**Background**

People who dress at home want to see themselves from head to foot, but many rent or can't drill their walls. We want an oval cheval mirror for them: a full-length mirror that stands on the floor and tilts between two posts. It should look traditional and sell through furniture chains and online. This is a cheap, mass-market product, so cost matters a great deal.

**Goals**

- A person 1.8 m tall, standing 2 m away, can see the whole figure.
- The mirror tilts at least 20° each way from upright and stays where it is left.
- Tilting takes 2 to 10 N at the top edge. The user can adjust this by hand, without tools.
- It is sold flat-packed. Two people put it together at home with one hexagon key and no glue.

**Constraints**

- Volume: 20,000 a year.
- Size in use: at most 1,650 mm high with the mirror upright, to stand under low eaves; 620 mm wide; 550 mm deep.
- Mass: at most 8 kg, so that one person can move it.
- It stays standing on a 10° slope in any direction.
- It carries 200 N straight down on top of either side of the stand, from a leaning hand.
- A 60 N knock at the side, at tilt-axis height, may tip it but must break nothing.
- If the glass breaks, the pieces stay in place.
- Use: heated bedrooms, with the seasonal changes in humidity.

**Maker**

We are a general furniture factory with sawing, planing, turning, CNC routing, veneering, bending, upholstery and spray lines. Regular suppliers provide board, glass, fasteners, castings, pressings, headed parts, plastic mouldings, rubber, foam and cartons.

## Design

**How much glass, and how far it must lean**

A mirror that stays upright has to reach halfway between the eyes and the crown. For a 1.8 m person that is about 1.75 m, over the 1,650 mm limit. So the mirror must be lower and lean back. With the tilt axis near 900 mm, eyes at 1.69 m and the person 2 m away, the lean is half the eye's elevation: ½ × atan(0.78 / 2) ≈ 11°. At 1.2 m it is about 17°, so the 20° asked for is useful travel. The visible glass must be at least half the person's height, 900 mm, and a little more when leaned. I take an opening of 1,102 x 322 mm in a frame of 1,190 x 410 mm.

The frame's centre sits 900 mm up, so its top is at 1,495 mm and its lower end at 305 mm.

**A stand that doesn't tip**

The mirror, at about 4.5 kg, is most of the 7.1 kg total. The centre of mass is near (4.5 × 900 + 2.6 × 370) / 7.1 ≈ 710 mm. Two posts, each with one foot forward and one back, give a rectangle of support: 249 mm to the toes and 238 mm to the outer faces of the feet. The weaker direction is sideways, atan(238 / 710) ≈ 19°. Pivoting near the mirror's own centre of mass means that tilting hardly changes this.

A flat base board under the posts would be simpler, but it is a large, heavy panel in the carton and doesn't suit the style. I tie the posts with one board on edge, 420 x 68 x 18 mm, near the floor. The frame swings 59 mm above its top edge. The shallow hollow in that edge is there for looks.

**One ring without joints**

A frame glued from solid segments has joints that can show through paint as the wood moves. A ring cut from one solid panel has its grain running across the rim at both ends, which makes it weak there. I rout the frame in one piece from 18 mm hardwood-faced plywood. Blanks of 1,220 x 440 mm come five to a standard sheet, and the window is a usable offcut.

The rim is 44 mm wide. A rebate 7 mm deep leaves an 11 mm lip, which covers the glass by 6 mm all round. The glass is 3 mm, covers about 0.32 m² and weighs 0.32 × 0.003 × 2,500 = 2.4 kg. Going to 4 mm adds 0.8 kg high up and uses most of the mass margin. Safety film behind the silvering holds the pieces if it breaks.

The glass has 2 mm of room at its edge and stands on rubber setting blocks, two at each end, so it is carried whichever end is down. Behind it, twelve 6 mm foam pads are squeezed to 4 mm by a 3 mm MDF panel. The panel's twelve screws lie outside the glass.

**Drag that lasts**

The tilt needs steady friction. At each side an M6 stud runs through the post into a cross dowel in the frame, and a ring on its outer end tightens it. A 6 mm fibre washer, glued to the frame, slides on the post and sets the 5 mm gap.

Clamping wood alone would not hold its setting. A 38 mm post squeezed across the grain gives only some hundredths of a millimetre at the loads I need, and one dry winter takes more than that. So a rubber washer, 16 x 5 mm, sits under the ring as a spring. I estimate 370 N at 1 mm of squeeze and 470 N for each further millimetre. A post that shrinks 0.3 mm still leaves 370 − 0.3 × 470 ≈ 230 N.

With friction of 0.35 on the fibre at 6.1 mm mean radius, and 0.15 in the thread at about 3.2 mm, both sides drag with 2 × 370 × (0.35 × 6.1 + 0.15 × 3.2) ≈ 1.9 N m. The frame's top is 589 mm from the axis, so that is 3.3 N. The ring needs about 0.7 N m, a firm pinch.

The axis lies 6 mm above the frame's middle, so a loose mirror hangs within about 7° of upright. The unbalance is at most about 44 N × 6 mm = 0.26 N m, far below the drag.

The cross dowel bears on 10 × 12 mm less its 6.5 mm bore, or 87 mm². That is 4.3 MPa at 370 N and 12 MPa if someone forces the ring to 2 N m. Dowels go in from the back, because a threaded insert in the edge of 18 mm board tends to split it.

Both studs have right-hand threads, so tilting tightens one side and slackens the other. At 20° that is 0.06 mm, or 26 N, and the sum holds, but whole turns in one direction would unscrew a stud and could drop the mirror. So a pressed steel angle on each post's inner face has a flange behind the frame, which ends the tilt at 22° each way. Leaning back, the frame meets the flange's upper edge; leaning forward, its lower one. The angle's two screws lie on the post's centre line, so one post serves both sides.

A 30 N push at the top, three times the heaviest tilting push, puts (30 × 0.589 − 1.9) / (2 × 0.033) ≈ 240 N on each angle, 33 mm from the axis. That pulls on its screws with about 210 N and bends the 3 mm steel to about 100 MPa.

**Feet that go on without tools**

Two feet meet the same 38 mm block from opposite sides. Bolts through them would run into each other or show their heads, and would need thread in the feet. Instead each foot has a tapered dovetail that slides up a slot in the post until its round nose meets the slot's closed end. It has 0.1 mm of play on each flank, so it enters freely.

The roots stand 0.3 mm below the post's end. A turned finial, screwed up by hand on a 6 x 70 mm dowel screw, therefore presses on the feet and not on the post. There are 20 mm of wood between the slots. A dowel screw leaves 7 mm on each side, where a fatter threaded insert would leave less.

A hand on one post puts 200 / 2 + 17 = 117 N on each toe. At 230 mm from the post's face that is 27 N m. The root is 91 mm tall, so the dovetail is pulled with roughly 27 / 0.061 ≈ 440 N. The curved neck of the foot, 18 mm thick and about 42 mm deep, sees about 3.5 MPa.

**Posts, ties and how they are made**

Posts, feet, finials and stretcher are beech, which turns cleanly and holds screws. Silver paint makes them match the plywood. The post is turned from a 38 mm square that stays square where things attach. Its weakest neck is about 26 mm across, some 444 mm below the axis. A 60 N knock gives 60 × 444 / 1,700 ≈ 16 MPa there, well within beech.

The slots are routed open at the bottom and round at the top, as the cutter leaves them. Feet and stretcher are routed from board. Two M6 x 70 screws at each end of the stretcher, 40 mm apart, pull on cross dowels, so no thread lies in end grain and the board can't twist.

The studs are cold-headed steel with rolled threads, and the ring heads are zinc die-cast round them. At 40,000 a year that should pay for its tooling, which the costing has to show. Pads and setting blocks are die-cut from sheet. Glass, screws, washers and cross dowels are bought.

**Putting it together**

At the factory the frame lies face down. Pivot dowels and fibre washers are glued in on a pin through each bore, then come setting blocks, glass, pads, panel and screws. The tilt stops are screwed to the posts, the dowel screws driven into the finials, and the nylon and rubber washers pushed onto the ring studs. At home, two feet slide into each post and the finial locks them. Four screws join the posts to the stretcher with a 4 mm key. One person brings the frame in from the front and holds it between the posts while the other runs in the rings.

**Check against the brief**

- Whole figure at 2 m: met. It needs about 950 mm of the 1,102 mm opening.
- Tilt of 20° each way: met, as the stops end it at 22°; the stops' strength is to be tested.
- Stays put, 2 to 10 N: 3.3 N by calculation. Friction and rubber figures are handbook values, so to be tested.
- Flat pack, one key, no glue at home: not met yet, as the wall straps' anchors need adhesive or a drill; they must change, or the buyer be asked. The rest is met on paper; the effort of driving the finials' wood threads into the posts by hand is to be tested, and so is turning the stretcher's cross dowels into line without a screwdriver, failing which they must be glued in line at the factory.
- Height 1,495 mm, width 561 mm over the rings, depth 498 mm at any tilt that the stops allow: met, the limits being 1,650, 620 and 550 mm.
- Mass 7.1 kg: met, against 8 kg.
- 10° slope: met, tips at about 18 to 19°.
- 200 N on a post: low calculated stresses, about 3.5 MPa in the foot's neck; the dovetail is to be tested.
- 60 N knock: 16 MPa in the post and about 100 MPa in the stud; to be tested. A knock that tips it ends in a fall, which these sums leave out; the straps must prevent it.
- Broken glass held: to be tested with the film.
- Seasonal humidity: a post that dries by 0.3 mm leaves about 2 N of drag at the top, right at the lower limit. Tangentially, beech moves about 0.4% per 1% of moisture, so 4% takes 0.5 mm from the 33.5 mm under clamp and leaves about 1 N: missed until the rings are turned up. The rubber washer must be thicker and softer; its creep and the drag are to be tested. The same drying can take 0.6 mm or more from the foot's 80 mm or so between nose and finial, which is more than its 0.3 mm of clamp: the roots must stand prouder, so that the finials can be turned up.
- Cheap, at 20,000 a year: not costed; suppliers' quotes and machine times are needed before release.

One hazard stays open. A push of only 70 × 238 / 906 ≈ 18 N at ring height tips the mirror. Once the frame rests on its stops, with its top 1,452 mm up, 70 × 249 / 1,452 ≈ 12 N there tips it too. So two nylon straps go into the carton. Each is drawn tight by its buckle round a post's neck, 33 mm across under a 36 mm ball, and slants outward to the wall, meant to hold sideways too. With the straps at 45°, a 60 N pull forward at ring height puts about 28 N on each. The same force from the side loads one strap alone, with (60 × 906 − 70 × 238) / 938 / cos 45° ≈ 57 N. Its backward part, 40 N, exceeds the 70 × 249 / 938 ≈ 19 N that tips the stand toward the wall, so the straps' layout must change. Stick-on anchors go with them for tenants who can't drill; their hold on painted and papered walls has to be tested, and they add cost.

The straps and anchors aren't in the model below, and I won't release it for production until they are in the carton and the anchors have held in the tests.

design.py (build123d, millimetres) builds the pieces and their assembly, and ends with product, the parts list, where each made piece names the folder of its shop programs. Its other words: bodies: what moves as one, the first standing still; joins: how the copies of a body hold; joints: a tree, each at 0 in the pose drawn; after: joints that move first; holds_by: the pair that keeps a setting, or hand, or load; stops: copies that meet at the end of a range; order: each copy with the way it comes from, and how far; show: about six seconds of the product at work; comes_out: pulls right out; yearly: how many are made in a year; spec: the ratings, loads, sizes and flows of such a product.

FILE: design.py
import math

from build123d import *


# Oval frame: three radii, hung just above its middle
FRAME_L, FRAME_W, FRAME_T = 1190, 410, 18
END_R, FLANK_R, SIDE_R = 155, 630, 3500
FACE_W, LIP_T, EDGE_R = 44, 11, 2
PIVOT_Z, LEAN = 906, 12
GLASS_T, GLASS_LAP, GLASS_ROOM = 3, 6, 2
BACK_T, BACK_RIM = 3, 18
BACK_SCREWS, BACK_SCREW_D, BACK_SCREW_L, BACK_SCREW_HEAD = 12, 3, 16, 6
BACK_HOLE, BACK_PILOT, BACK_PILOT_DEPTH = 3.2, 2, 14
PADS, PAD_L, PAD_W, PAD_T, PAD_R = BACK_SCREWS, 30, 8, 6, 1  # foam strips over the lip, one by each screw, squeezed by a third
SETTINGS, SETTING_L, SETTING_W, SETTING_ANGLE = 4, 15, 6, 30  # rubber blocks at the glass's edge, so far to each side of its ends
REBATE_RIM = FACE_W - GLASS_LAP - GLASS_ROOM
BACK_Z, LIP_Z = -FRAME_T / 2, FRAME_T / 2 - LIP_T
PAD_Z = (BACK_Z + LIP_Z - GLASS_T - PAD_T) / 2  # drawn at its free thickness, midway between panel and glass

# Bought cross dowel
CROSS_DOWEL_M = 6  # thread's major diameter
CROSS_DOWEL_D = 10  # barrel diameter
CROSS_DOWEL_L = 12  # barrel length
CROSS_DOWEL_E = 6  # thread's axis below the slotted end
CROSS_DOWEL_SLOT = 1.5  # slot width and depth

# Hardware and its holes; the machine threads are M6 x 1
M6, PITCH, BOLT_HOLE = 6, 1, 6.5
NUT_HOLE, NUT_IN = CROSS_DOWEL_D + 0.2, 25  # for a cross dowel, so far in from the edge
NUT_BORE, NUT_FLOOR = M6 + 1, CROSS_DOWEL_L - CROSS_DOWEL_E  # its screw's bore, and its seat's floor past that bore's axis
BOLT_L, BOLT_HEAD, BOLT_KEY = 70, 13.4, 4  # ISO 10642
FINIAL_SCREW_D, FINIAL_SCREW_L, FINIAL_LEAD, FINIAL_PILOT, FINIAL_BORE = 6, 70, 2.6, 4.2, 37
STRETCHER_BORE = 40

# Pivot. From outside: collar, nylon washer, rubber washer, post, fibre washer, frame, nut
PIVOT_RISE, PIVOT_BACK = 6, BACK_Z + CROSS_DOWEL_E  # from the frame's centre; the mirror's mass hangs under this axis
PIVOT_BORE = 32.5  # the nut is glued in flush, under the back panel, lined up on a pin through this bore
GAP = 5  # between frame and post
SEAT_L, SEAT_DEPTH, SEAT_R = 20, 1, 6  # a flat in the frame's edge; the fibre washer is glued on it, centred on the same pin
WASHER_D, WASHER_BORE, FIBRE_T, NYLON_T = 18, 6.4, GAP + SEAT_DEPTH, 1.6
SEAT_TOP = PIVOT_BACK + WASHER_D / 2 + 0.2
RUBBER_D, RUBBER_T, RUBBER_SQUEEZE = 16, 5, 1  # the clamp's spring: about 370 N as drawn and 470 N a mm
POCKET_D, POCKET_DEPTH = 20, 4.5  # for the rubber, under the collar
COLLAR_GAP = RUBBER_T - RUBBER_SQUEEZE + NYLON_T - POCKET_DEPTH
COLLAR_D, COLLAR_T, NECK_D, KNOB_D, KNOB_Z, HEAD_EDGE_R = 23, 2, 11, 12, 9, 0.8
RING_D, RING_WIRE, RING_Z = 26, 4.2, 16.5  # a stout ring, as it carries the clamp's torque
STUD_L, STUD_THREAD, STUD_NECK, STUD_HEX, STUD_HEX_H, STUD_EDGE_R = 75, 20, 6, 7, 4, 0.3

# Tilt stop: an angle on the post's inner face. The frame's back meets the upper or lower edge of its flange
TILT_STOP = 22  # degrees each way from upright
TILT_RANGE = [LEAN - TILT_STOP, LEAN + TILT_STOP]  # from the lean as drawn
STOP_T, STOP_BEND, STOP_Y, STOP_FRONT = 3, 2, 18, 5  # the flange's face lies so far behind the axis, the leg's end so far in front
STOP_NOTCH = 12  # lets the fibre washer in from the front
STOP_REACH = GAP + BACK_RIM - 2  # clear of the back panel
STOP_HALF = (STOP_Y * math.cos(math.radians(TILT_STOP)) - (PIVOT_BACK - BACK_Z)) / math.sin(math.radians(TILT_STOP))
STOP_SCREW_Z = (-19, 19)  # from the axis; on the post's centre line, so that one post serves both sides

# Post, its heights above the floor
BLOCK, CORNER_R, TOP_BLOCK_H = 38, 26, 52
GROOVE_R = 1.2  # the creases between beads keep the tool's radius
POST_X = FRAME_W / 2 + GAP + BLOCK / 2
POST_Z, MIDDLE_Z, SHAFT_HALF, POST_TOP = 141, 576, 301, 972
LOW_BLOCK = (POST_Z + 7, MIDDLE_Z - SHAFT_HALF)
TOP_BLOCK = (MIDDLE_Z + SHAFT_HALF, MIDDLE_Z + SHAFT_HALF + TOP_BLOCK_H)

# Turnings are runs of arcs in (radius, height): two points start at a crease, one point runs on smoothly
POST_END = [(18, POST_Z), [(22.5, POST_Z + 3), (CORNER_R, LOW_BLOCK[0])]]
MIDDLE_BEAD = [(12.5, -13), [(17.5, 0), (12.5, 13)]]
SHAFT = [MIDDLE_BEAD[1][1],  # from the middle outward, the same both ways
         [(13.5, 16), (12.5, 19)], [(13.5, 23), (16, 28)], [(15.5, 41.5)], [(17.5, 49.5), (15.5, 57.5)],  # ring, cove and two beads
         [(17.5, 66), (16.5, 74)], [(14, 87)], [(15.5, 155)], [(14.5, 259)],  # swell, waist and vase
         [(17.5, 268), (15.5, 276)], [(18, 284), (15.5, 291)], [(21.5, 295), (CORNER_R, SHAFT_HALF)]]  # two beads and the block's shoulder
BALL = [(0, POST_TOP), [(10, POST_TOP - 3), (18, POST_TOP - 15.5)], [(16.5, POST_TOP - 34)], [(22, POST_TOP - 37.5), (CORNER_R, TOP_BLOCK[1])]]
FINIAL_H = 74  # it ends in a small flat
FINIAL = [(17.5, 0), [(19.5, -7), (17.5, -15)], [(14.5, -30)], [(17.5, -34), (18, -38.5)], [(20, -53), (19, -62)], [(8, -FINIAL_H)]]

# Foot, in (reach from the post's axis, height)
FOOT_T, FOOT_ROUND, EASE_R, ROOT_TOP, TOE, HEEL = 18, 6, 1.5, 232, 249, 217
ROOT_Z = POST_Z - 0.3  # the root stands proud of the post's end, so that the finial clamps it
FOOT_UPPER = [(BLOCK / 2, ROOT_TOP), [(51, 206), (77, 170)], [(150, 86)], [(185, 66)], [(TOE, 0)]]
FOOT_LOWER = [(BLOCK / 2, ROOT_Z), [(56, 112), (90, 81)], [(190, 18)], [(HEEL, 0)]]
DOVETAIL_W, DOVETAIL_DEPTH, DOVETAIL_ANGLE = 15, 9, 76  # the slot, at its open end
DOVETAIL_L, DOVETAIL_TAPER = 79, 1.5  # it narrows upward by so many degrees a side, so the tail enters freely
TAIL_PLAY = 0.1  # on each flank
TAIL_L, TAIL_DEPTH = DOVETAIL_L + TAIL_PLAY, DOVETAIL_DEPTH - 0.5  # its nose seats on the slot's end, which sets the foot's height; clear of the floor
DOVETAIL_SLOPE = 1 / math.tan(math.radians(DOVETAIL_ANGLE))
DOVETAIL_NECK = DOVETAIL_W - 2 * DOVETAIL_DEPTH * DOVETAIL_SLOPE
TAIL_NECK = DOVETAIL_NECK - 2 * TAIL_PLAY

# Stretcher
STRETCHER_L, STRETCHER_H, STRETCHER_T, STRETCHER_Z = FRAME_W + 2 * GAP, 68, 18, 212
HOLLOW_W, HOLLOW_DEPTH, HOLLOW_BLEND = 180, 13, 30
BOLT_SPACING = 40
BOLT_Z = [STRETCHER_Z + s * BOLT_SPACING / 2 for s in (-1, 1)]
STRETCHER_NUTS = [(s * (STRETCHER_L / 2 - NUT_IN), z - STRETCHER_Z) for s in (-1, 1) for z in BOLT_Z]
PIVOT_NUTS = [(s * (FRAME_W / 2 - NUT_IN), PIVOT_RISE) for s in (1, -1)]
SEAT_PLACES = [(s * (FRAME_W / 2 - SEAT_DEPTH + SEAT_R), PIVOT_RISE) for s in (1, -1)]
WASHER_SEATS = [Location((s * (FRAME_W / 2 - SEAT_DEPTH), PIVOT_RISE, PIVOT_BACK), (0, s * 90, 0)) for s in (1, -1)]

UP, DOWN = (Align.CENTER, Align.CENTER, Align.MIN), (Align.CENTER, Align.CENTER, Align.MAX)


def arcs(rows):
    """A run of arcs from its first point: through two points, or on from the last arc to one point."""
    start, run = rows[0], []
    for row in rows[1:]:
        run.append(Edge.make_three_point_arc(start, *row) if len(row) == 2 else Edge.make_tangent_arc(start, run[-1] % 1, *row))
        start = row[-1]
    return run


def half_oval(inset):
    """The right half of the frame's outline, drawn in by inset."""
    end, side = Vector(0, FRAME_L / 2 - END_R), Vector(FRAME_W / 2 - SIDE_R, 0)
    span, arm = end - side, SIDE_R - FLANK_R
    turn = math.degrees(math.acos((span.length ** 2 + arm ** 2 - (FLANK_R - END_R) ** 2) / (2 * span.length * arm)))
    flank = side + span.normalized().rotate(Axis.Z, -turn) * arm
    a = flank + (flank - side).normalized() * (FLANK_R - inset)
    b = end + (end - flank).normalized() * (END_R - inset)
    with BuildLine(mode=Mode.PRIVATE) as half:
        RadiusArc(a, b, inset - FLANK_R)
        RadiusArc(b, (0, FRAME_L / 2 - inset), inset - END_R)
        mirror(about=Plane.XZ)
        RadiusArc((a.X, -a.Y), a, inset - SIDE_R)
    return half.wire()


def oval(inset):
    half = half_oval(inset)
    return Face(Wire([*half.edges(), *half.mirror(Plane.YZ).edges()])).clean()


def round_oval(inset, count):
    """Evenly spaced places round the oval, x along it."""
    half = half_oval(inset)
    right = [(half @ t, half % t) for t in ((2 * k + 1) / count for k in range(count // 2))]
    return [Location(Plane(p * s, x_dir=way * s, z_dir=(0, 0, 1))) for s in (1, -1) for p, way in right]


SCREW_PLACES = [(p.position.X, p.position.Y) for p in round_oval((BACK_RIM + REBATE_RIM) / 2, BACK_SCREWS)]
PAD_PLACES = round_oval(FACE_W - GLASS_LAP + PAD_W / 2, PADS)
SETTING_PLACES = [Rot(Z=end) * Pos(0, FRAME_L / 2 - END_R, LIP_Z - SETTING_W / 2) * Rot(Z=s * SETTING_ANGLE) * Pos(Y=END_R - REBATE_RIM) * Rot(X=90)
                  for end in (0, 180) for s in (1, -1)]


def make_frame():
    """One ring of hardwood-faced plywood, its face toward +z."""
    with BuildPart() as frame:
        with BuildSketch():
            add(oval(0))
            add(oval(FACE_W), mode=Mode.SUBTRACT)
        extrude(amount=FRAME_T / 2, both=True)
        back, front = frame.faces().filter_by(Plane.XY).sort_by(Axis.Z)
        fillet([*front.edges(), *back.outer_wire().edges()], EDGE_R)
        with BuildSketch(Plane.XY.offset(LIP_Z)):  # rebate for the glass
            add(oval(REBATE_RIM))
        extrude(amount=-FRAME_T, mode=Mode.SUBTRACT)
        with Locations(Pos(Z=BACK_Z)):
            with Locations(*SCREW_PLACES):
                Cylinder(BACK_PILOT / 2, BACK_PILOT_DEPTH, align=UP, mode=Mode.SUBTRACT)
            with Locations(*PIVOT_NUTS):
                Cylinder(NUT_HOLE / 2, CROSS_DOWEL_L, align=UP, mode=Mode.SUBTRACT)
        with BuildSketch(Plane.XY.offset(SEAT_TOP)):
            with Locations(*SEAT_PLACES):
                SlotCenterToCenter(SEAT_L, 2 * SEAT_R, rotation=90)
        extrude(amount=-FRAME_T, mode=Mode.SUBTRACT)
        with Locations(*WASHER_SEATS):
            Cylinder(BOLT_HOLE / 2, PIVOT_BORE - SEAT_DEPTH, align=DOWN, mode=Mode.SUBTRACT)
    return frame.part


def make_glass():
    with BuildPart() as glass:
        with BuildSketch():
            add(oval(FACE_W - GLASS_LAP))
        extrude(amount=-GLASS_T)
    return glass.part


def make_back_panel():
    with BuildPart() as panel:
        with BuildSketch():
            add(oval(BACK_RIM))
        extrude(amount=-BACK_T)
        with Locations(*SCREW_PLACES):
            CounterSinkHole(BACK_HOLE / 2, BACK_SCREW_HEAD / 2, counter_sink_angle=90)
    return panel.part


def make_glass_pad():
    with BuildPart() as pad:
        with BuildSketch():
            RectangleRounded(PAD_L, PAD_W, PAD_R)
        extrude(amount=PAD_T)
    return pad.part


def make_setting_block():
    with BuildPart() as block:
        with BuildSketch():
            RectangleRounded(SETTING_L, SETTING_W, PAD_R)
        extrude(amount=GLASS_ROOM)
    return block.part


def dovetail_run(width, length, past=0):
    """Out along +x and back: two flanks, width apart at x = 0, close in on a round end about x = length."""
    taper = math.radians(DOVETAIL_TAPER)
    r = width / 2 * math.cos(taper) - length * math.sin(taper)
    x, y, mouth = length + r * math.sin(taper), r * math.cos(taper), width / 2 + past * math.tan(taper)
    return [Edge.make_line((-past, -mouth), (x, -y)), Edge.make_three_point_arc((x, -y), (length + r, 0), (x, y)), Edge.make_line((x, y), (-past, mouth))]


def dovetail(neck, length, depth):
    """Slot or tail. It runs up y from the post's lower end, and is sunk below z = 0, the block's face."""
    run = dovetail_run(neck + 2 * depth * DOVETAIL_SLOPE, length, past=depth)
    with BuildPart(mode=Mode.PRIVATE) as tail:
        with BuildSketch(Plane((0, POST_Z, -depth), x_dir=(0, 1, 0), z_dir=(0, 0, 1))):
            make_face([*run, Edge.make_line(run[-1] @ 1, run[0] @ 0)])
        extrude(amount=depth, taper=90 - DOVETAIL_ANGLE)
        split(bisect_by=Plane.ZX.offset(ROOT_Z))
    return tail.part


def rising(edges):
    """The edges of a turning, in order from its lower end."""
    return sorted((e if (e @ 0).Y < (e @ 1).Y else e.reversed() for e in edges), key=lambda e: (e @ 0).Y)


def turning(edges):
    """The half section between a run of edges and the axis, its creases eased to the turning tool."""
    run = rising(edges)
    corners = [run[0] @ 0, Vector(0, (run[0] @ 0).Y), Vector(0, (run[-1] @ 1).Y), run[-1] @ 1]
    face = Face(Wire([*edges, *(Edge.make_line(p, q) for p, q in zip(corners, corners[1:]) if p != q)]))
    creases = [face.vertices().sort_by_distance(a @ 1)[0] for a, b in zip(run, run[1:]) if (b % 0).X > (a % 1).X + 0.01]
    return face.fillet_2d(GROOVE_R, creases)


def post_section():
    shaft = [*arcs(MIDDLE_BEAD), *arcs(SHAFT), *(e.mirror(Plane.XZ) for e in arcs(SHAFT))]
    blocks = [Edge.make_line((CORNER_R, low), (CORNER_R, high)) for low, high in (LOW_BLOCK, TOP_BLOCK)]
    return turning([*arcs(POST_END), *blocks, *(Pos(Y=MIDDLE_Z) * e for e in shaft), *arcs(BALL)])


def make_post():
    """Turned from a square, which stays as two blocks. Its outer face is +x."""
    with BuildPart() as post:
        with BuildSketch(Plane.XZ):
            add(post_section())
        revolve(axis=Axis.Z)
        Box(BLOCK, BLOCK, 2 * POST_TOP, align=UP, mode=Mode.INTERSECT)
        with Locations(*[Plane((0, s * BLOCK / 2, 0), x_dir=(-s, 0, 0), z_dir=(0, s, 0)) for s in (-1, 1)]):
            add(dovetail(DOVETAIL_NECK, DOVETAIL_L, DOVETAIL_DEPTH), mode=Mode.SUBTRACT)
        with Locations(*[Plane.YZ.offset(BLOCK / 2).shift_origin((BLOCK / 2, 0, z)) for z in BOLT_Z]):
            CounterSinkHole(BOLT_HOLE / 2, BOLT_HEAD / 2, counter_sink_angle=90)
        with Locations(Location((BLOCK / 2, 0, PIVOT_Z), (0, 90, 0))):
            CounterBoreHole(BOLT_HOLE / 2, POCKET_D / 2, POCKET_DEPTH)
        with Locations(*[Location((-BLOCK / 2, 0, PIVOT_Z + z), (0, 90, 0)) for z in STOP_SCREW_Z]):
            Cylinder(BACK_PILOT / 2, BACK_PILOT_DEPTH, align=UP, mode=Mode.SUBTRACT)
        with Locations((0, 0, POST_Z)):
            Cylinder(FINIAL_PILOT / 2, FINIAL_BORE, align=UP, mode=Mode.SUBTRACT)
    return post.part


def make_tilt_stop():
    """Pressed from strip. x = 0 is the post's inner face, z = 0 the tilt axis, and +y is behind."""
    back = STOP_Y + STOP_T
    with BuildPart() as stop:
        with BuildSketch() as section:
            Polygon((0, -STOP_FRONT), (0, back), (-STOP_REACH, back), (-STOP_REACH, STOP_Y), (-STOP_T, STOP_Y), (-STOP_T, -STOP_FRONT), align=None)
            fillet([v for v in section.vertices() if -STOP_REACH / 2 < v.X < -1 and v.Y > 0], STOP_BEND)
            fillet([v for v in section.vertices() if v.X > -1 and v.Y > 0], STOP_BEND + STOP_T)
        extrude(amount=STOP_HALF, both=True)
        with Locations((0, STOP_NOTCH, 0)):
            Box(4 * STOP_T, BLOCK, 2 * STOP_NOTCH, align=(Align.CENTER, Align.MAX, Align.CENTER), mode=Mode.SUBTRACT)
        with Locations(*[Location((-STOP_T, 0, z), (0, -90, 0)) for z in STOP_SCREW_Z]):
            CounterSinkHole(BACK_HOLE / 2, BACK_SCREW_HEAD / 2, counter_sink_angle=90)
    return stop.part


def make_foot():
    """Lies flat: x is the reach from the post's axis, y the height."""
    upper, lower = arcs(FOOT_UPPER), arcs(FOOT_LOWER)
    with BuildPart() as foot:
        with BuildSketch():
            with BuildLine():
                add(upper + lower)
                Line(upper[0] @ 0, lower[0] @ 0)
                Line((HEEL, 0), (TOE, 0))
            make_face()
        extrude(amount=FOOT_T / 2, both=True)
        for run, radius in ((upper, FOOT_ROUND), (lower, EASE_R)):
            fillet([e for e in foot.edges().filter_by(GeomType.CIRCLE) if any(abs(e.radius - arc.radius) < 1e-3 for arc in run)], radius)
        with Locations(Location((BLOCK / 2, 0, 0), (0, 90, 0))):
            add(dovetail(TAIL_NECK, TAIL_L, TAIL_DEPTH))
    return foot.part


def make_finial():
    """Its shoulder clamps both tails against the ends of their slots."""
    with BuildPart() as finial:
        with BuildSketch(Plane.XZ):
            add(turning(arcs(FINIAL)))
        revolve(axis=Axis.Z)
        Hole(FINIAL_PILOT / 2, FINIAL_BORE)
    return finial.part


def stretcher_outline():
    top = STRETCHER_H / 2
    with BuildSketch(mode=Mode.PRIVATE) as outline:
        Rectangle(STRETCHER_L, STRETCHER_H)
        with BuildLine():
            hollow = ThreePointArc((-HOLLOW_W / 2, top), (0, top - HOLLOW_DEPTH), (HOLLOW_W / 2, top))
            Line(hollow @ 0, hollow @ 1)
        make_face(mode=Mode.SUBTRACT)
        fillet(outline.vertices().filter_by_position(Axis.X, -HOLLOW_W, HOLLOW_W), HOLLOW_BLEND)
    return outline.face()


def make_stretcher():
    """Lies flat, its back toward -z."""
    with BuildPart() as stretcher:
        with BuildSketch():
            add(stretcher_outline())
        extrude(amount=STRETCHER_T / 2, both=True)
        fillet(stretcher.edges().filter_by(Plane.XY).filter_by(Axis.Y, reverse=True), EASE_R)
        with Locations(Pos(Z=-STRETCHER_T / 2)), Locations(*STRETCHER_NUTS):
            Cylinder(NUT_HOLE / 2, STRETCHER_T / 2 + NUT_FLOOR, align=UP, mode=Mode.SUBTRACT)
        with GridLocations(STRETCHER_L, BOLT_SPACING, 2, 2):
            Cylinder(NUT_BORE / 2, 2 * STRETCHER_BORE, rotation=(0, 90, 0), mode=Mode.SUBTRACT)
    return stretcher.part


def make_pivot_stud():
    """Its hexagon lies in the ring's ball and carries the torque; z = 0 is the collar's face."""
    with BuildPart() as stud:
        with Locations((0, 0, STUD_NECK)):
            Cylinder(M6 / 2, STUD_NECK + STUD_L, align=DOWN)
        chamfer(stud.edges().sort_by(Axis.Z)[0], 0.6 * PITCH)
        with BuildSketch(Plane.XY.offset(STUD_NECK)):
            RegularPolygon(STUD_HEX / 2, 6, major_radius=False)
        extrude(amount=STUD_HEX_H)
        fillet(stud.edges().filter_by_position(Axis.Z, STUD_NECK, STUD_NECK + STUD_HEX_H).filter_by(GeomType.LINE), STUD_EDGE_R)
    return stud.part


def make_ring_head():
    """Collar, ball and ring, cast in one round the stud."""
    with BuildPart() as head:
        with BuildSketch(Plane.XZ) as section:
            Polygon((0, 0), (COLLAR_D / 2, 0), (COLLAR_D / 2, COLLAR_T), (NECK_D / 2, 2 * COLLAR_T), (NECK_D / 2, KNOB_Z), (0, KNOB_Z), align=None)
            with Locations((0, KNOB_Z)):
                Circle(KNOB_D / 2)
            split(bisect_by=Plane.YZ)
            fillet([v for v in section.vertices() if v.X > 1 and v.Y > 1], HEAD_EDGE_R)
        revolve(axis=Axis.Z)
        with Locations((0, 0, RING_Z)):
            Torus(RING_D / 2, RING_WIRE / 2, rotation=(90, 0, 0))
        add(make_pivot_stud(), mode=Mode.SUBTRACT)
    return head.part


def make_washer(outside, bore, thickness):
    with BuildPart() as washer:
        Cylinder(outside / 2, thickness, align=UP)
        Hole(bore / 2)
    return washer.part


def make_stretcher_screw():
    with BuildPart() as screw:
        Cylinder(M6 / 2, BOLT_L, align=DOWN)
        Cone(M6 / 2, BOLT_HEAD / 2, (BOLT_HEAD - M6) / 2, align=DOWN)
        with BuildSketch():
            RegularPolygon(BOLT_KEY / 2, 6, major_radius=False)
        extrude(amount=-M6 / 2, mode=Mode.SUBTRACT)
    return screw.part

def make_back_screw():
    d = BACK_SCREW_D
    with BuildPart() as screw:
        with BuildSketch(Plane.XZ):
            Polygon((0, 0), (0, -BACK_SCREW_L), (d / 2, 1.2 * d - BACK_SCREW_L), (d / 2, -d / 2), (BACK_SCREW_HEAD / 2, 0), align=None)
        revolve(axis=Axis.Z)
        with PolarLocations(0, 2, angular_range=180):
            Box(d, d / 5, d / 3, align=DOWN, mode=Mode.SUBTRACT)
    return screw.part


def make_cross_dowel_barrel():
    with BuildPart() as barrel:
        Cylinder(CROSS_DOWEL_D / 2, CROSS_DOWEL_L, align=(Align.CENTER, Align.CENTER, Align.MAX))
        chamfer(barrel.edges().filter_by(GeomType.CIRCLE), 0.5)
        with Locations(Location((0, 0, -CROSS_DOWEL_E), (0, 90, 0))):  # the cross thread
            Cylinder(CROSS_DOWEL_M / 2, 2 * CROSS_DOWEL_D, mode=Mode.SUBTRACT)
        Box(2 * CROSS_DOWEL_D, CROSS_DOWEL_SLOT, 2 * CROSS_DOWEL_SLOT, mode=Mode.SUBTRACT)  # the slot shows which way the thread runs
    return barrel.part


def make_finial_screw():
    """A dowel screw: a wood thread at each end."""
    with BuildPart() as screw:
        Cylinder(FINIAL_SCREW_D / 2, FINIAL_SCREW_L)
        chamfer(screw.edges().filter_by(GeomType.CIRCLE), FINIAL_SCREW_D / 3)
    return screw.part


SIDES = [Pos(POST_X, 0, 0), Pos(-POST_X, 0, 0) * Rot(Z=180)]  # right, left
SWING = Pos(Z=PIVOT_Z) * Rot(X=90 - LEAN) * Pos(0, -PIVOT_RISE, -PIVOT_BACK)
RAIL = Pos(Z=STRETCHER_Z) * Rot(X=90)
OUTWARD, OVER = Rot(Y=90), Rot(Y=180)
COLLARS = [side * Pos(BLOCK / 2 + COLLAR_GAP, 0, PIVOT_Z) * OUTWARD for side in SIDES]
STOP_PLACES = [Pos(s * (FRAME_W / 2 + GAP), 0, PIVOT_Z) * Rot(Y=90 - s * 90) for s in (1, -1)]  # both flanges behind the frame

if __name__ == "__main__":
    post, foot, finial, pad, dowel = make_post(), make_foot(), make_finial(), make_glass_pad(), make_cross_dowel_barrel()
    head, stud, setting, stop = make_ring_head(), make_pivot_stud(), make_setting_block(), make_tilt_stop()
    fibre, nylon, rubber = make_washer(WASHER_D, WASHER_BORE, FIBRE_T), make_washer(WASHER_D, WASHER_BORE, NYLON_T), make_washer(RUBBER_D, M6, RUBBER_T)
    bolt, screw, dowel_screw = make_stretcher_screw(), make_back_screw(), make_finial_screw()
    assembly = Compound(children=[
        RAIL * make_stretcher(),  # Stretcher-1
        *[side * post for side in SIDES],  # Post
        *[side * Rot(Z=a) * Rot(X=90) * foot for side in SIDES for a in (-90, 90)],  # Foot
        *[side * Pos(Z=ROOT_Z) * finial for side in SIDES],  # Finial
        *[side * Pos(Z=ROOT_Z) * dowel_screw for side in SIDES],  # Finial screw
        *[side * Pos(BLOCK / 2, 0, z) * OUTWARD * bolt for side in SIDES for z in BOLT_Z],  # Stretcher screw
        *[RAIL * Pos(*p, -CROSS_DOWEL_E) * OVER * dowel for p in STRETCHER_NUTS],  # Stretcher nut
        *[place * stop for place in STOP_PLACES],  # Tilt stop
        *[place * Pos(-STOP_T, 0, z) * Rot(Y=-90) * screw for place in STOP_PLACES for z in STOP_SCREW_Z],  # Stop screw
        SWING * make_frame(),  # Frame-1
        SWING * Pos(Z=LIP_Z) * make_glass(),  # Mirror glass-1
        SWING * Pos(Z=BACK_Z - BACK_T) * OVER * make_back_panel(),  # Back panel-1
        *[SWING * place * Pos(Z=PAD_Z) * pad for place in PAD_PLACES],  # Glass pad
        *[SWING * place * setting for place in SETTING_PLACES],  # Setting block
        *[SWING * Pos(*p, BACK_Z - BACK_T) * OVER * screw for p in SCREW_PLACES],  # Back screw
        *[SWING * Pos(*p, BACK_Z) * OVER * dowel for p in PIVOT_NUTS],  # Pivot nut
        *[SWING * seat * fibre for seat in WASHER_SEATS],  # Friction washer
        *[collar * Pos(Z=RUBBER_SQUEEZE / 2 - NYLON_T - RUBBER_T) * rubber for collar in COLLARS],  # Rubber washer
        *[collar * Pos(Z=-NYLON_T) * nylon for collar in COLLARS],  # Collar washer
        *[collar * stud for collar in COLLARS],  # Pivot stud
        *[collar * head for collar in COLLARS],  # Ring head
    ])


def copies(name, count, first=1):
    return [f"{name}-{k}" for k in range(first, first + count)]


def thread(male, start, end, d=M6, pitch=PITCH):
    return {"male": male, "d": d, "pitch": pitch, "from": start, "to": end}


def side_steps(k):
    """A post with its tilt stop, feet and finial."""
    below, inside = {"from": [0, 0, -1]}, {"from": [2 * k - 3, 0, 0], "travel": 30}
    return [{"put": [f"Post-{k}"]}, {"put": [f"Tilt stop-{k}"], **inside}, {"put": copies("Stop screw", 2, 2 * k - 1), **inside},
            {"put": copies("Foot", 2, 2 * k - 1), **below, "travel": 100},
            {"group": f"finial {k}", "steps": [{"put": [f"Finial-{k}"]}, {"put": [f"Finial screw-{k}"], "from": [0, 0, 1], "travel": 40}]},
            {"put": [f"@finial {k}"], **below, "travel": 40}]


BEHIND = [0, math.cos(math.radians(LEAN)), -math.sin(math.radians(LEAN))]
RING_TURNS = (STUD_L - COLLAR_GAP - BLOCK - GAP - NUT_IN + CROSS_DOWEL_D / 2) / PITCH
EASED = {"right ring": 180, "left ring": 180}  # half a turn leaves a light drag
SILVER = "silver paint"
CROSS_DOWEL = {"bought": "cross dowel barrel nut M6, 10 x 12, slotted, steel", "material": "mild steel S235", "finish": "zinc steel", "grams": 5.6,
               "threads": [thread(False, [-CROSS_DOWEL_D / 2, 0, -CROSS_DOWEL_E], [CROSS_DOWEL_D / 2, 0, -CROSS_DOWEL_E])]}

product = {
    "name": "Oval cheval floor mirror",
    "yearly": 20000,
    "pieces": {
        "Frame": {"folder": "frame", "material": "plywood", "finish": SILVER},
        "Back panel": {"folder": "back_panel", "material": "MDF", "finish": "MDF"},
        "Glass pad": {"folder": "glass_pad", "material": "foam", "finish": "black foam"},  # cut from sheet with adhesive and a liner on one face
        "Setting block": {"folder": "setting_block", "material": "rubber EPDM", "finish": "black rubber"},
        "Post": {"folder": "post", "material": "beech", "finish": SILVER},
        "Foot": {"folder": "foot", "material": "beech", "finish": SILVER},
        "Finial": {"folder": "finial", "material": "beech", "finish": SILVER},
        "Stretcher": {"folder": "stretcher", "material": "beech", "finish": SILVER},
        "Tilt stop": {"folder": "tilt_stop", "material": "mild steel S235", "finish": "zinc steel"},
        "Ring head": {"folder": "ring_head", "material": "zinc", "finish": "black paint"},
        "Pivot stud": {"folder": "pivot_stud", "material": "cold-heading steel C10C", "finish": "blackened steel",
                       "threads": [thread(True, [0, 0, -STUD_L], [0, 0, STUD_THREAD - STUD_L])]},
        "Mirror glass": {"bought": "silvered float glass mirror, 3 mm, cut to the oval, edge ground, safety film behind", "material": "glass",
                         "finish": "chrome"},  # silvered behind
        "Friction washer": {"bought": f"fibre spacer washer M6, {WASHER_BORE} x {WASHER_D} x {FIBRE_T}", "material": "phenolic laminate", "finish": "black plastic"},
        "Rubber washer": {"bought": f"rubber washer, 70 Shore A, {M6} x {RUBBER_D} x {RUBBER_T}", "material": "rubber NBR", "finish": "black rubber"},
        "Collar washer": {"bought": f"plastic washer M6, {WASHER_BORE} x {WASHER_D} x {NYLON_T}, wide, nylon", "material": "PA6", "finish": "black plastic"},
        "Pivot nut": CROSS_DOWEL,
        "Stretcher nut": CROSS_DOWEL,
        "Stretcher screw": {"bought": f"ISO10642 M6x{BOLT_L}", "finish": "blackened steel"},
        "Back screw": {"bought": f"WOOD {BACK_SCREW_D}x{BACK_SCREW_L}"},
        "Stop screw": {"bought": f"WOOD {BACK_SCREW_D}x{BACK_SCREW_L}"},
        "Finial screw": {"bought": f"double-ended dowel screw {FINIAL_SCREW_D} x {FINIAL_SCREW_L}", "material": "mild steel S235", "finish": "zinc steel",
                         "threads": [thread(True, [0, 0, 0], [0, 0, s * FINIAL_SCREW_L / 2], FINIAL_SCREW_D, -FINIAL_LEAD) for s in (1, -1)]},
    },
    "bodies": {
        "stand": ["Stretcher-1"],
        "mirror": ["Frame-1", "Mirror glass-1", "Back panel-1", *copies("Glass pad", PADS), *copies("Back screw", BACK_SCREWS),
                   *copies("Setting block", SETTINGS), *copies("Pivot nut", 2), *copies("Friction washer", 2)],
        "right ring": ["Ring head-1", "Pivot stud-1"],
        "left ring": ["Ring head-2", "Pivot stud-2"],
    },
    "joins": [*[[pad, "Mirror glass-1", "glue"] for pad in copies("Glass pad", PADS)],
              *[[copy, "Frame-1", "glue"] for copy in copies("Setting block", SETTINGS) + copies("Friction washer", 2) + copies("Pivot nut", 2)],
              *[[f"Ring head-{k}", f"Pivot stud-{k}", "overmould"] for k in (1, 2)]],
    "joints": [
        # The fibre washers drag on the posts. Tilting runs each nut along its stud, 0.1 mm in 35 degrees, which the rubber washers take up
        {"name": "tilt", "type": "hinge", "on": "stand", "moves": "mirror", "at": [0, 0, PIVOT_Z], "axis": [1, 0, 0], "holds_by": ["Friction washer-1", "Post-1"],
         "after": EASED, "range": TILT_RANGE},
        # The rings are listed on the mirror, whose nuts they run in; under clamp they stay with their posts as it tilts
        *[{"name": name, "type": "screw", "on": "mirror", "moves": name, "at": [s * POST_X, 0, PIVOT_Z], "axis": [s, 0, 0], "pitch": PITCH,
           "range": [0, 360 * RING_TURNS], "comes_out": True}
          for name, s in (("right ring", 1), ("left ring", -1))],
    ],
    "stops": [*[{"joint": name, "at": 0, "between": [f"Ring head-{k}", f"Collar washer-{k}"]} for k, name in ((1, "right ring"), (2, "left ring"))],
              *[{"joint": "tilt", "at": at, "between": ["Frame-1", f"Tilt stop-{k}"]} for at in TILT_RANGE for k in (1, 2)]],
    "order": [
        {"put": ["Stretcher-1"]},
        {"put": copies("Stretcher nut", 4), "from": [0, 1, 0], "travel": 20},
        *[step for k, s in ((1, 1), (2, -1)) for step in (
            {"group": f"side {k}", "steps": side_steps(k)},
            {"put": [f"@side {k}"], "from": [s, 0, 0], "travel": 30},
            {"put": copies("Stretcher screw", 2, 2 * k - 1), "from": [s, 0, 0], "travel": 80})],
        {"group": "mirror", "steps": [
            {"put": ["Frame-1"]},
            {"put": copies("Pivot nut", 2) + copies("Setting block", SETTINGS), "from": BEHIND, "travel": 25},
            *[{"put": [f"Friction washer-{k}"], "from": [s, 0, 0], "travel": 10} for k, s in ((1, 1), (2, -1))],
            {"put": ["Mirror glass-1"], "from": BEHIND, "travel": 25},
            {"put": copies("Glass pad", PADS), "from": BEHIND, "travel": 15},
            {"put": ["Back panel-1"], "from": BEHIND, "travel": 15},
            {"put": copies("Back screw", BACK_SCREWS), "from": BEHIND, "travel": 20}]},
        {"put": ["@mirror"], "from": [-v for v in BEHIND], "travel": 200},
        *[step for k, s in ((1, 1), (2, -1)) for step in (
            {"group": f"ring screw {k}", "steps": [{"put": [f"Pivot stud-{k}"]},
                                                   {"put": [f"Ring head-{k}"], "from": [s, 0, 0], "travel": 20},  # it is cast round the stud
                                                   *[{"put": [f"{name} washer-{k}"], "from": [-s, 0, 0], "travel": 80} for name in ("Collar", "Rubber")]]},
            {"put": [f"@ring screw {k}"], "from": [s, 0, 0], "travel": 80})],
    ],
    "show": [
        {"move": EASED, "seconds": 1},
        {"move": {"tilt": LEAN + 20}, "seconds": 1.5},
        {"move": {"tilt": LEAN - 20}, "seconds": 1.7},
        {"move": {"tilt": 0}, "seconds": 0.8},
        {"move": {"right ring": 0, "left ring": 0}, "seconds": 1},
    ],
    "spec": {"size": [562, 498, 1484], "grams": 7100,
             "loads": [{"joint": "tilt", "newtons": 10}, {"joint": "right ring", "newton_metres": 2},
                       {"on": "Post-1", "newtons": 200, "way": [0, 0, -1], "at": [POST_X, 0, POST_TOP]},  # a hand leans on the ball
                       {"on": "Ring head-1", "newtons": 60, "way": [0, 1, 0], "at": [POST_X + BLOCK / 2 + COLLAR_GAP + RING_Z + RING_D / 2, 0, PIVOT_Z]}]},  # a knock
}
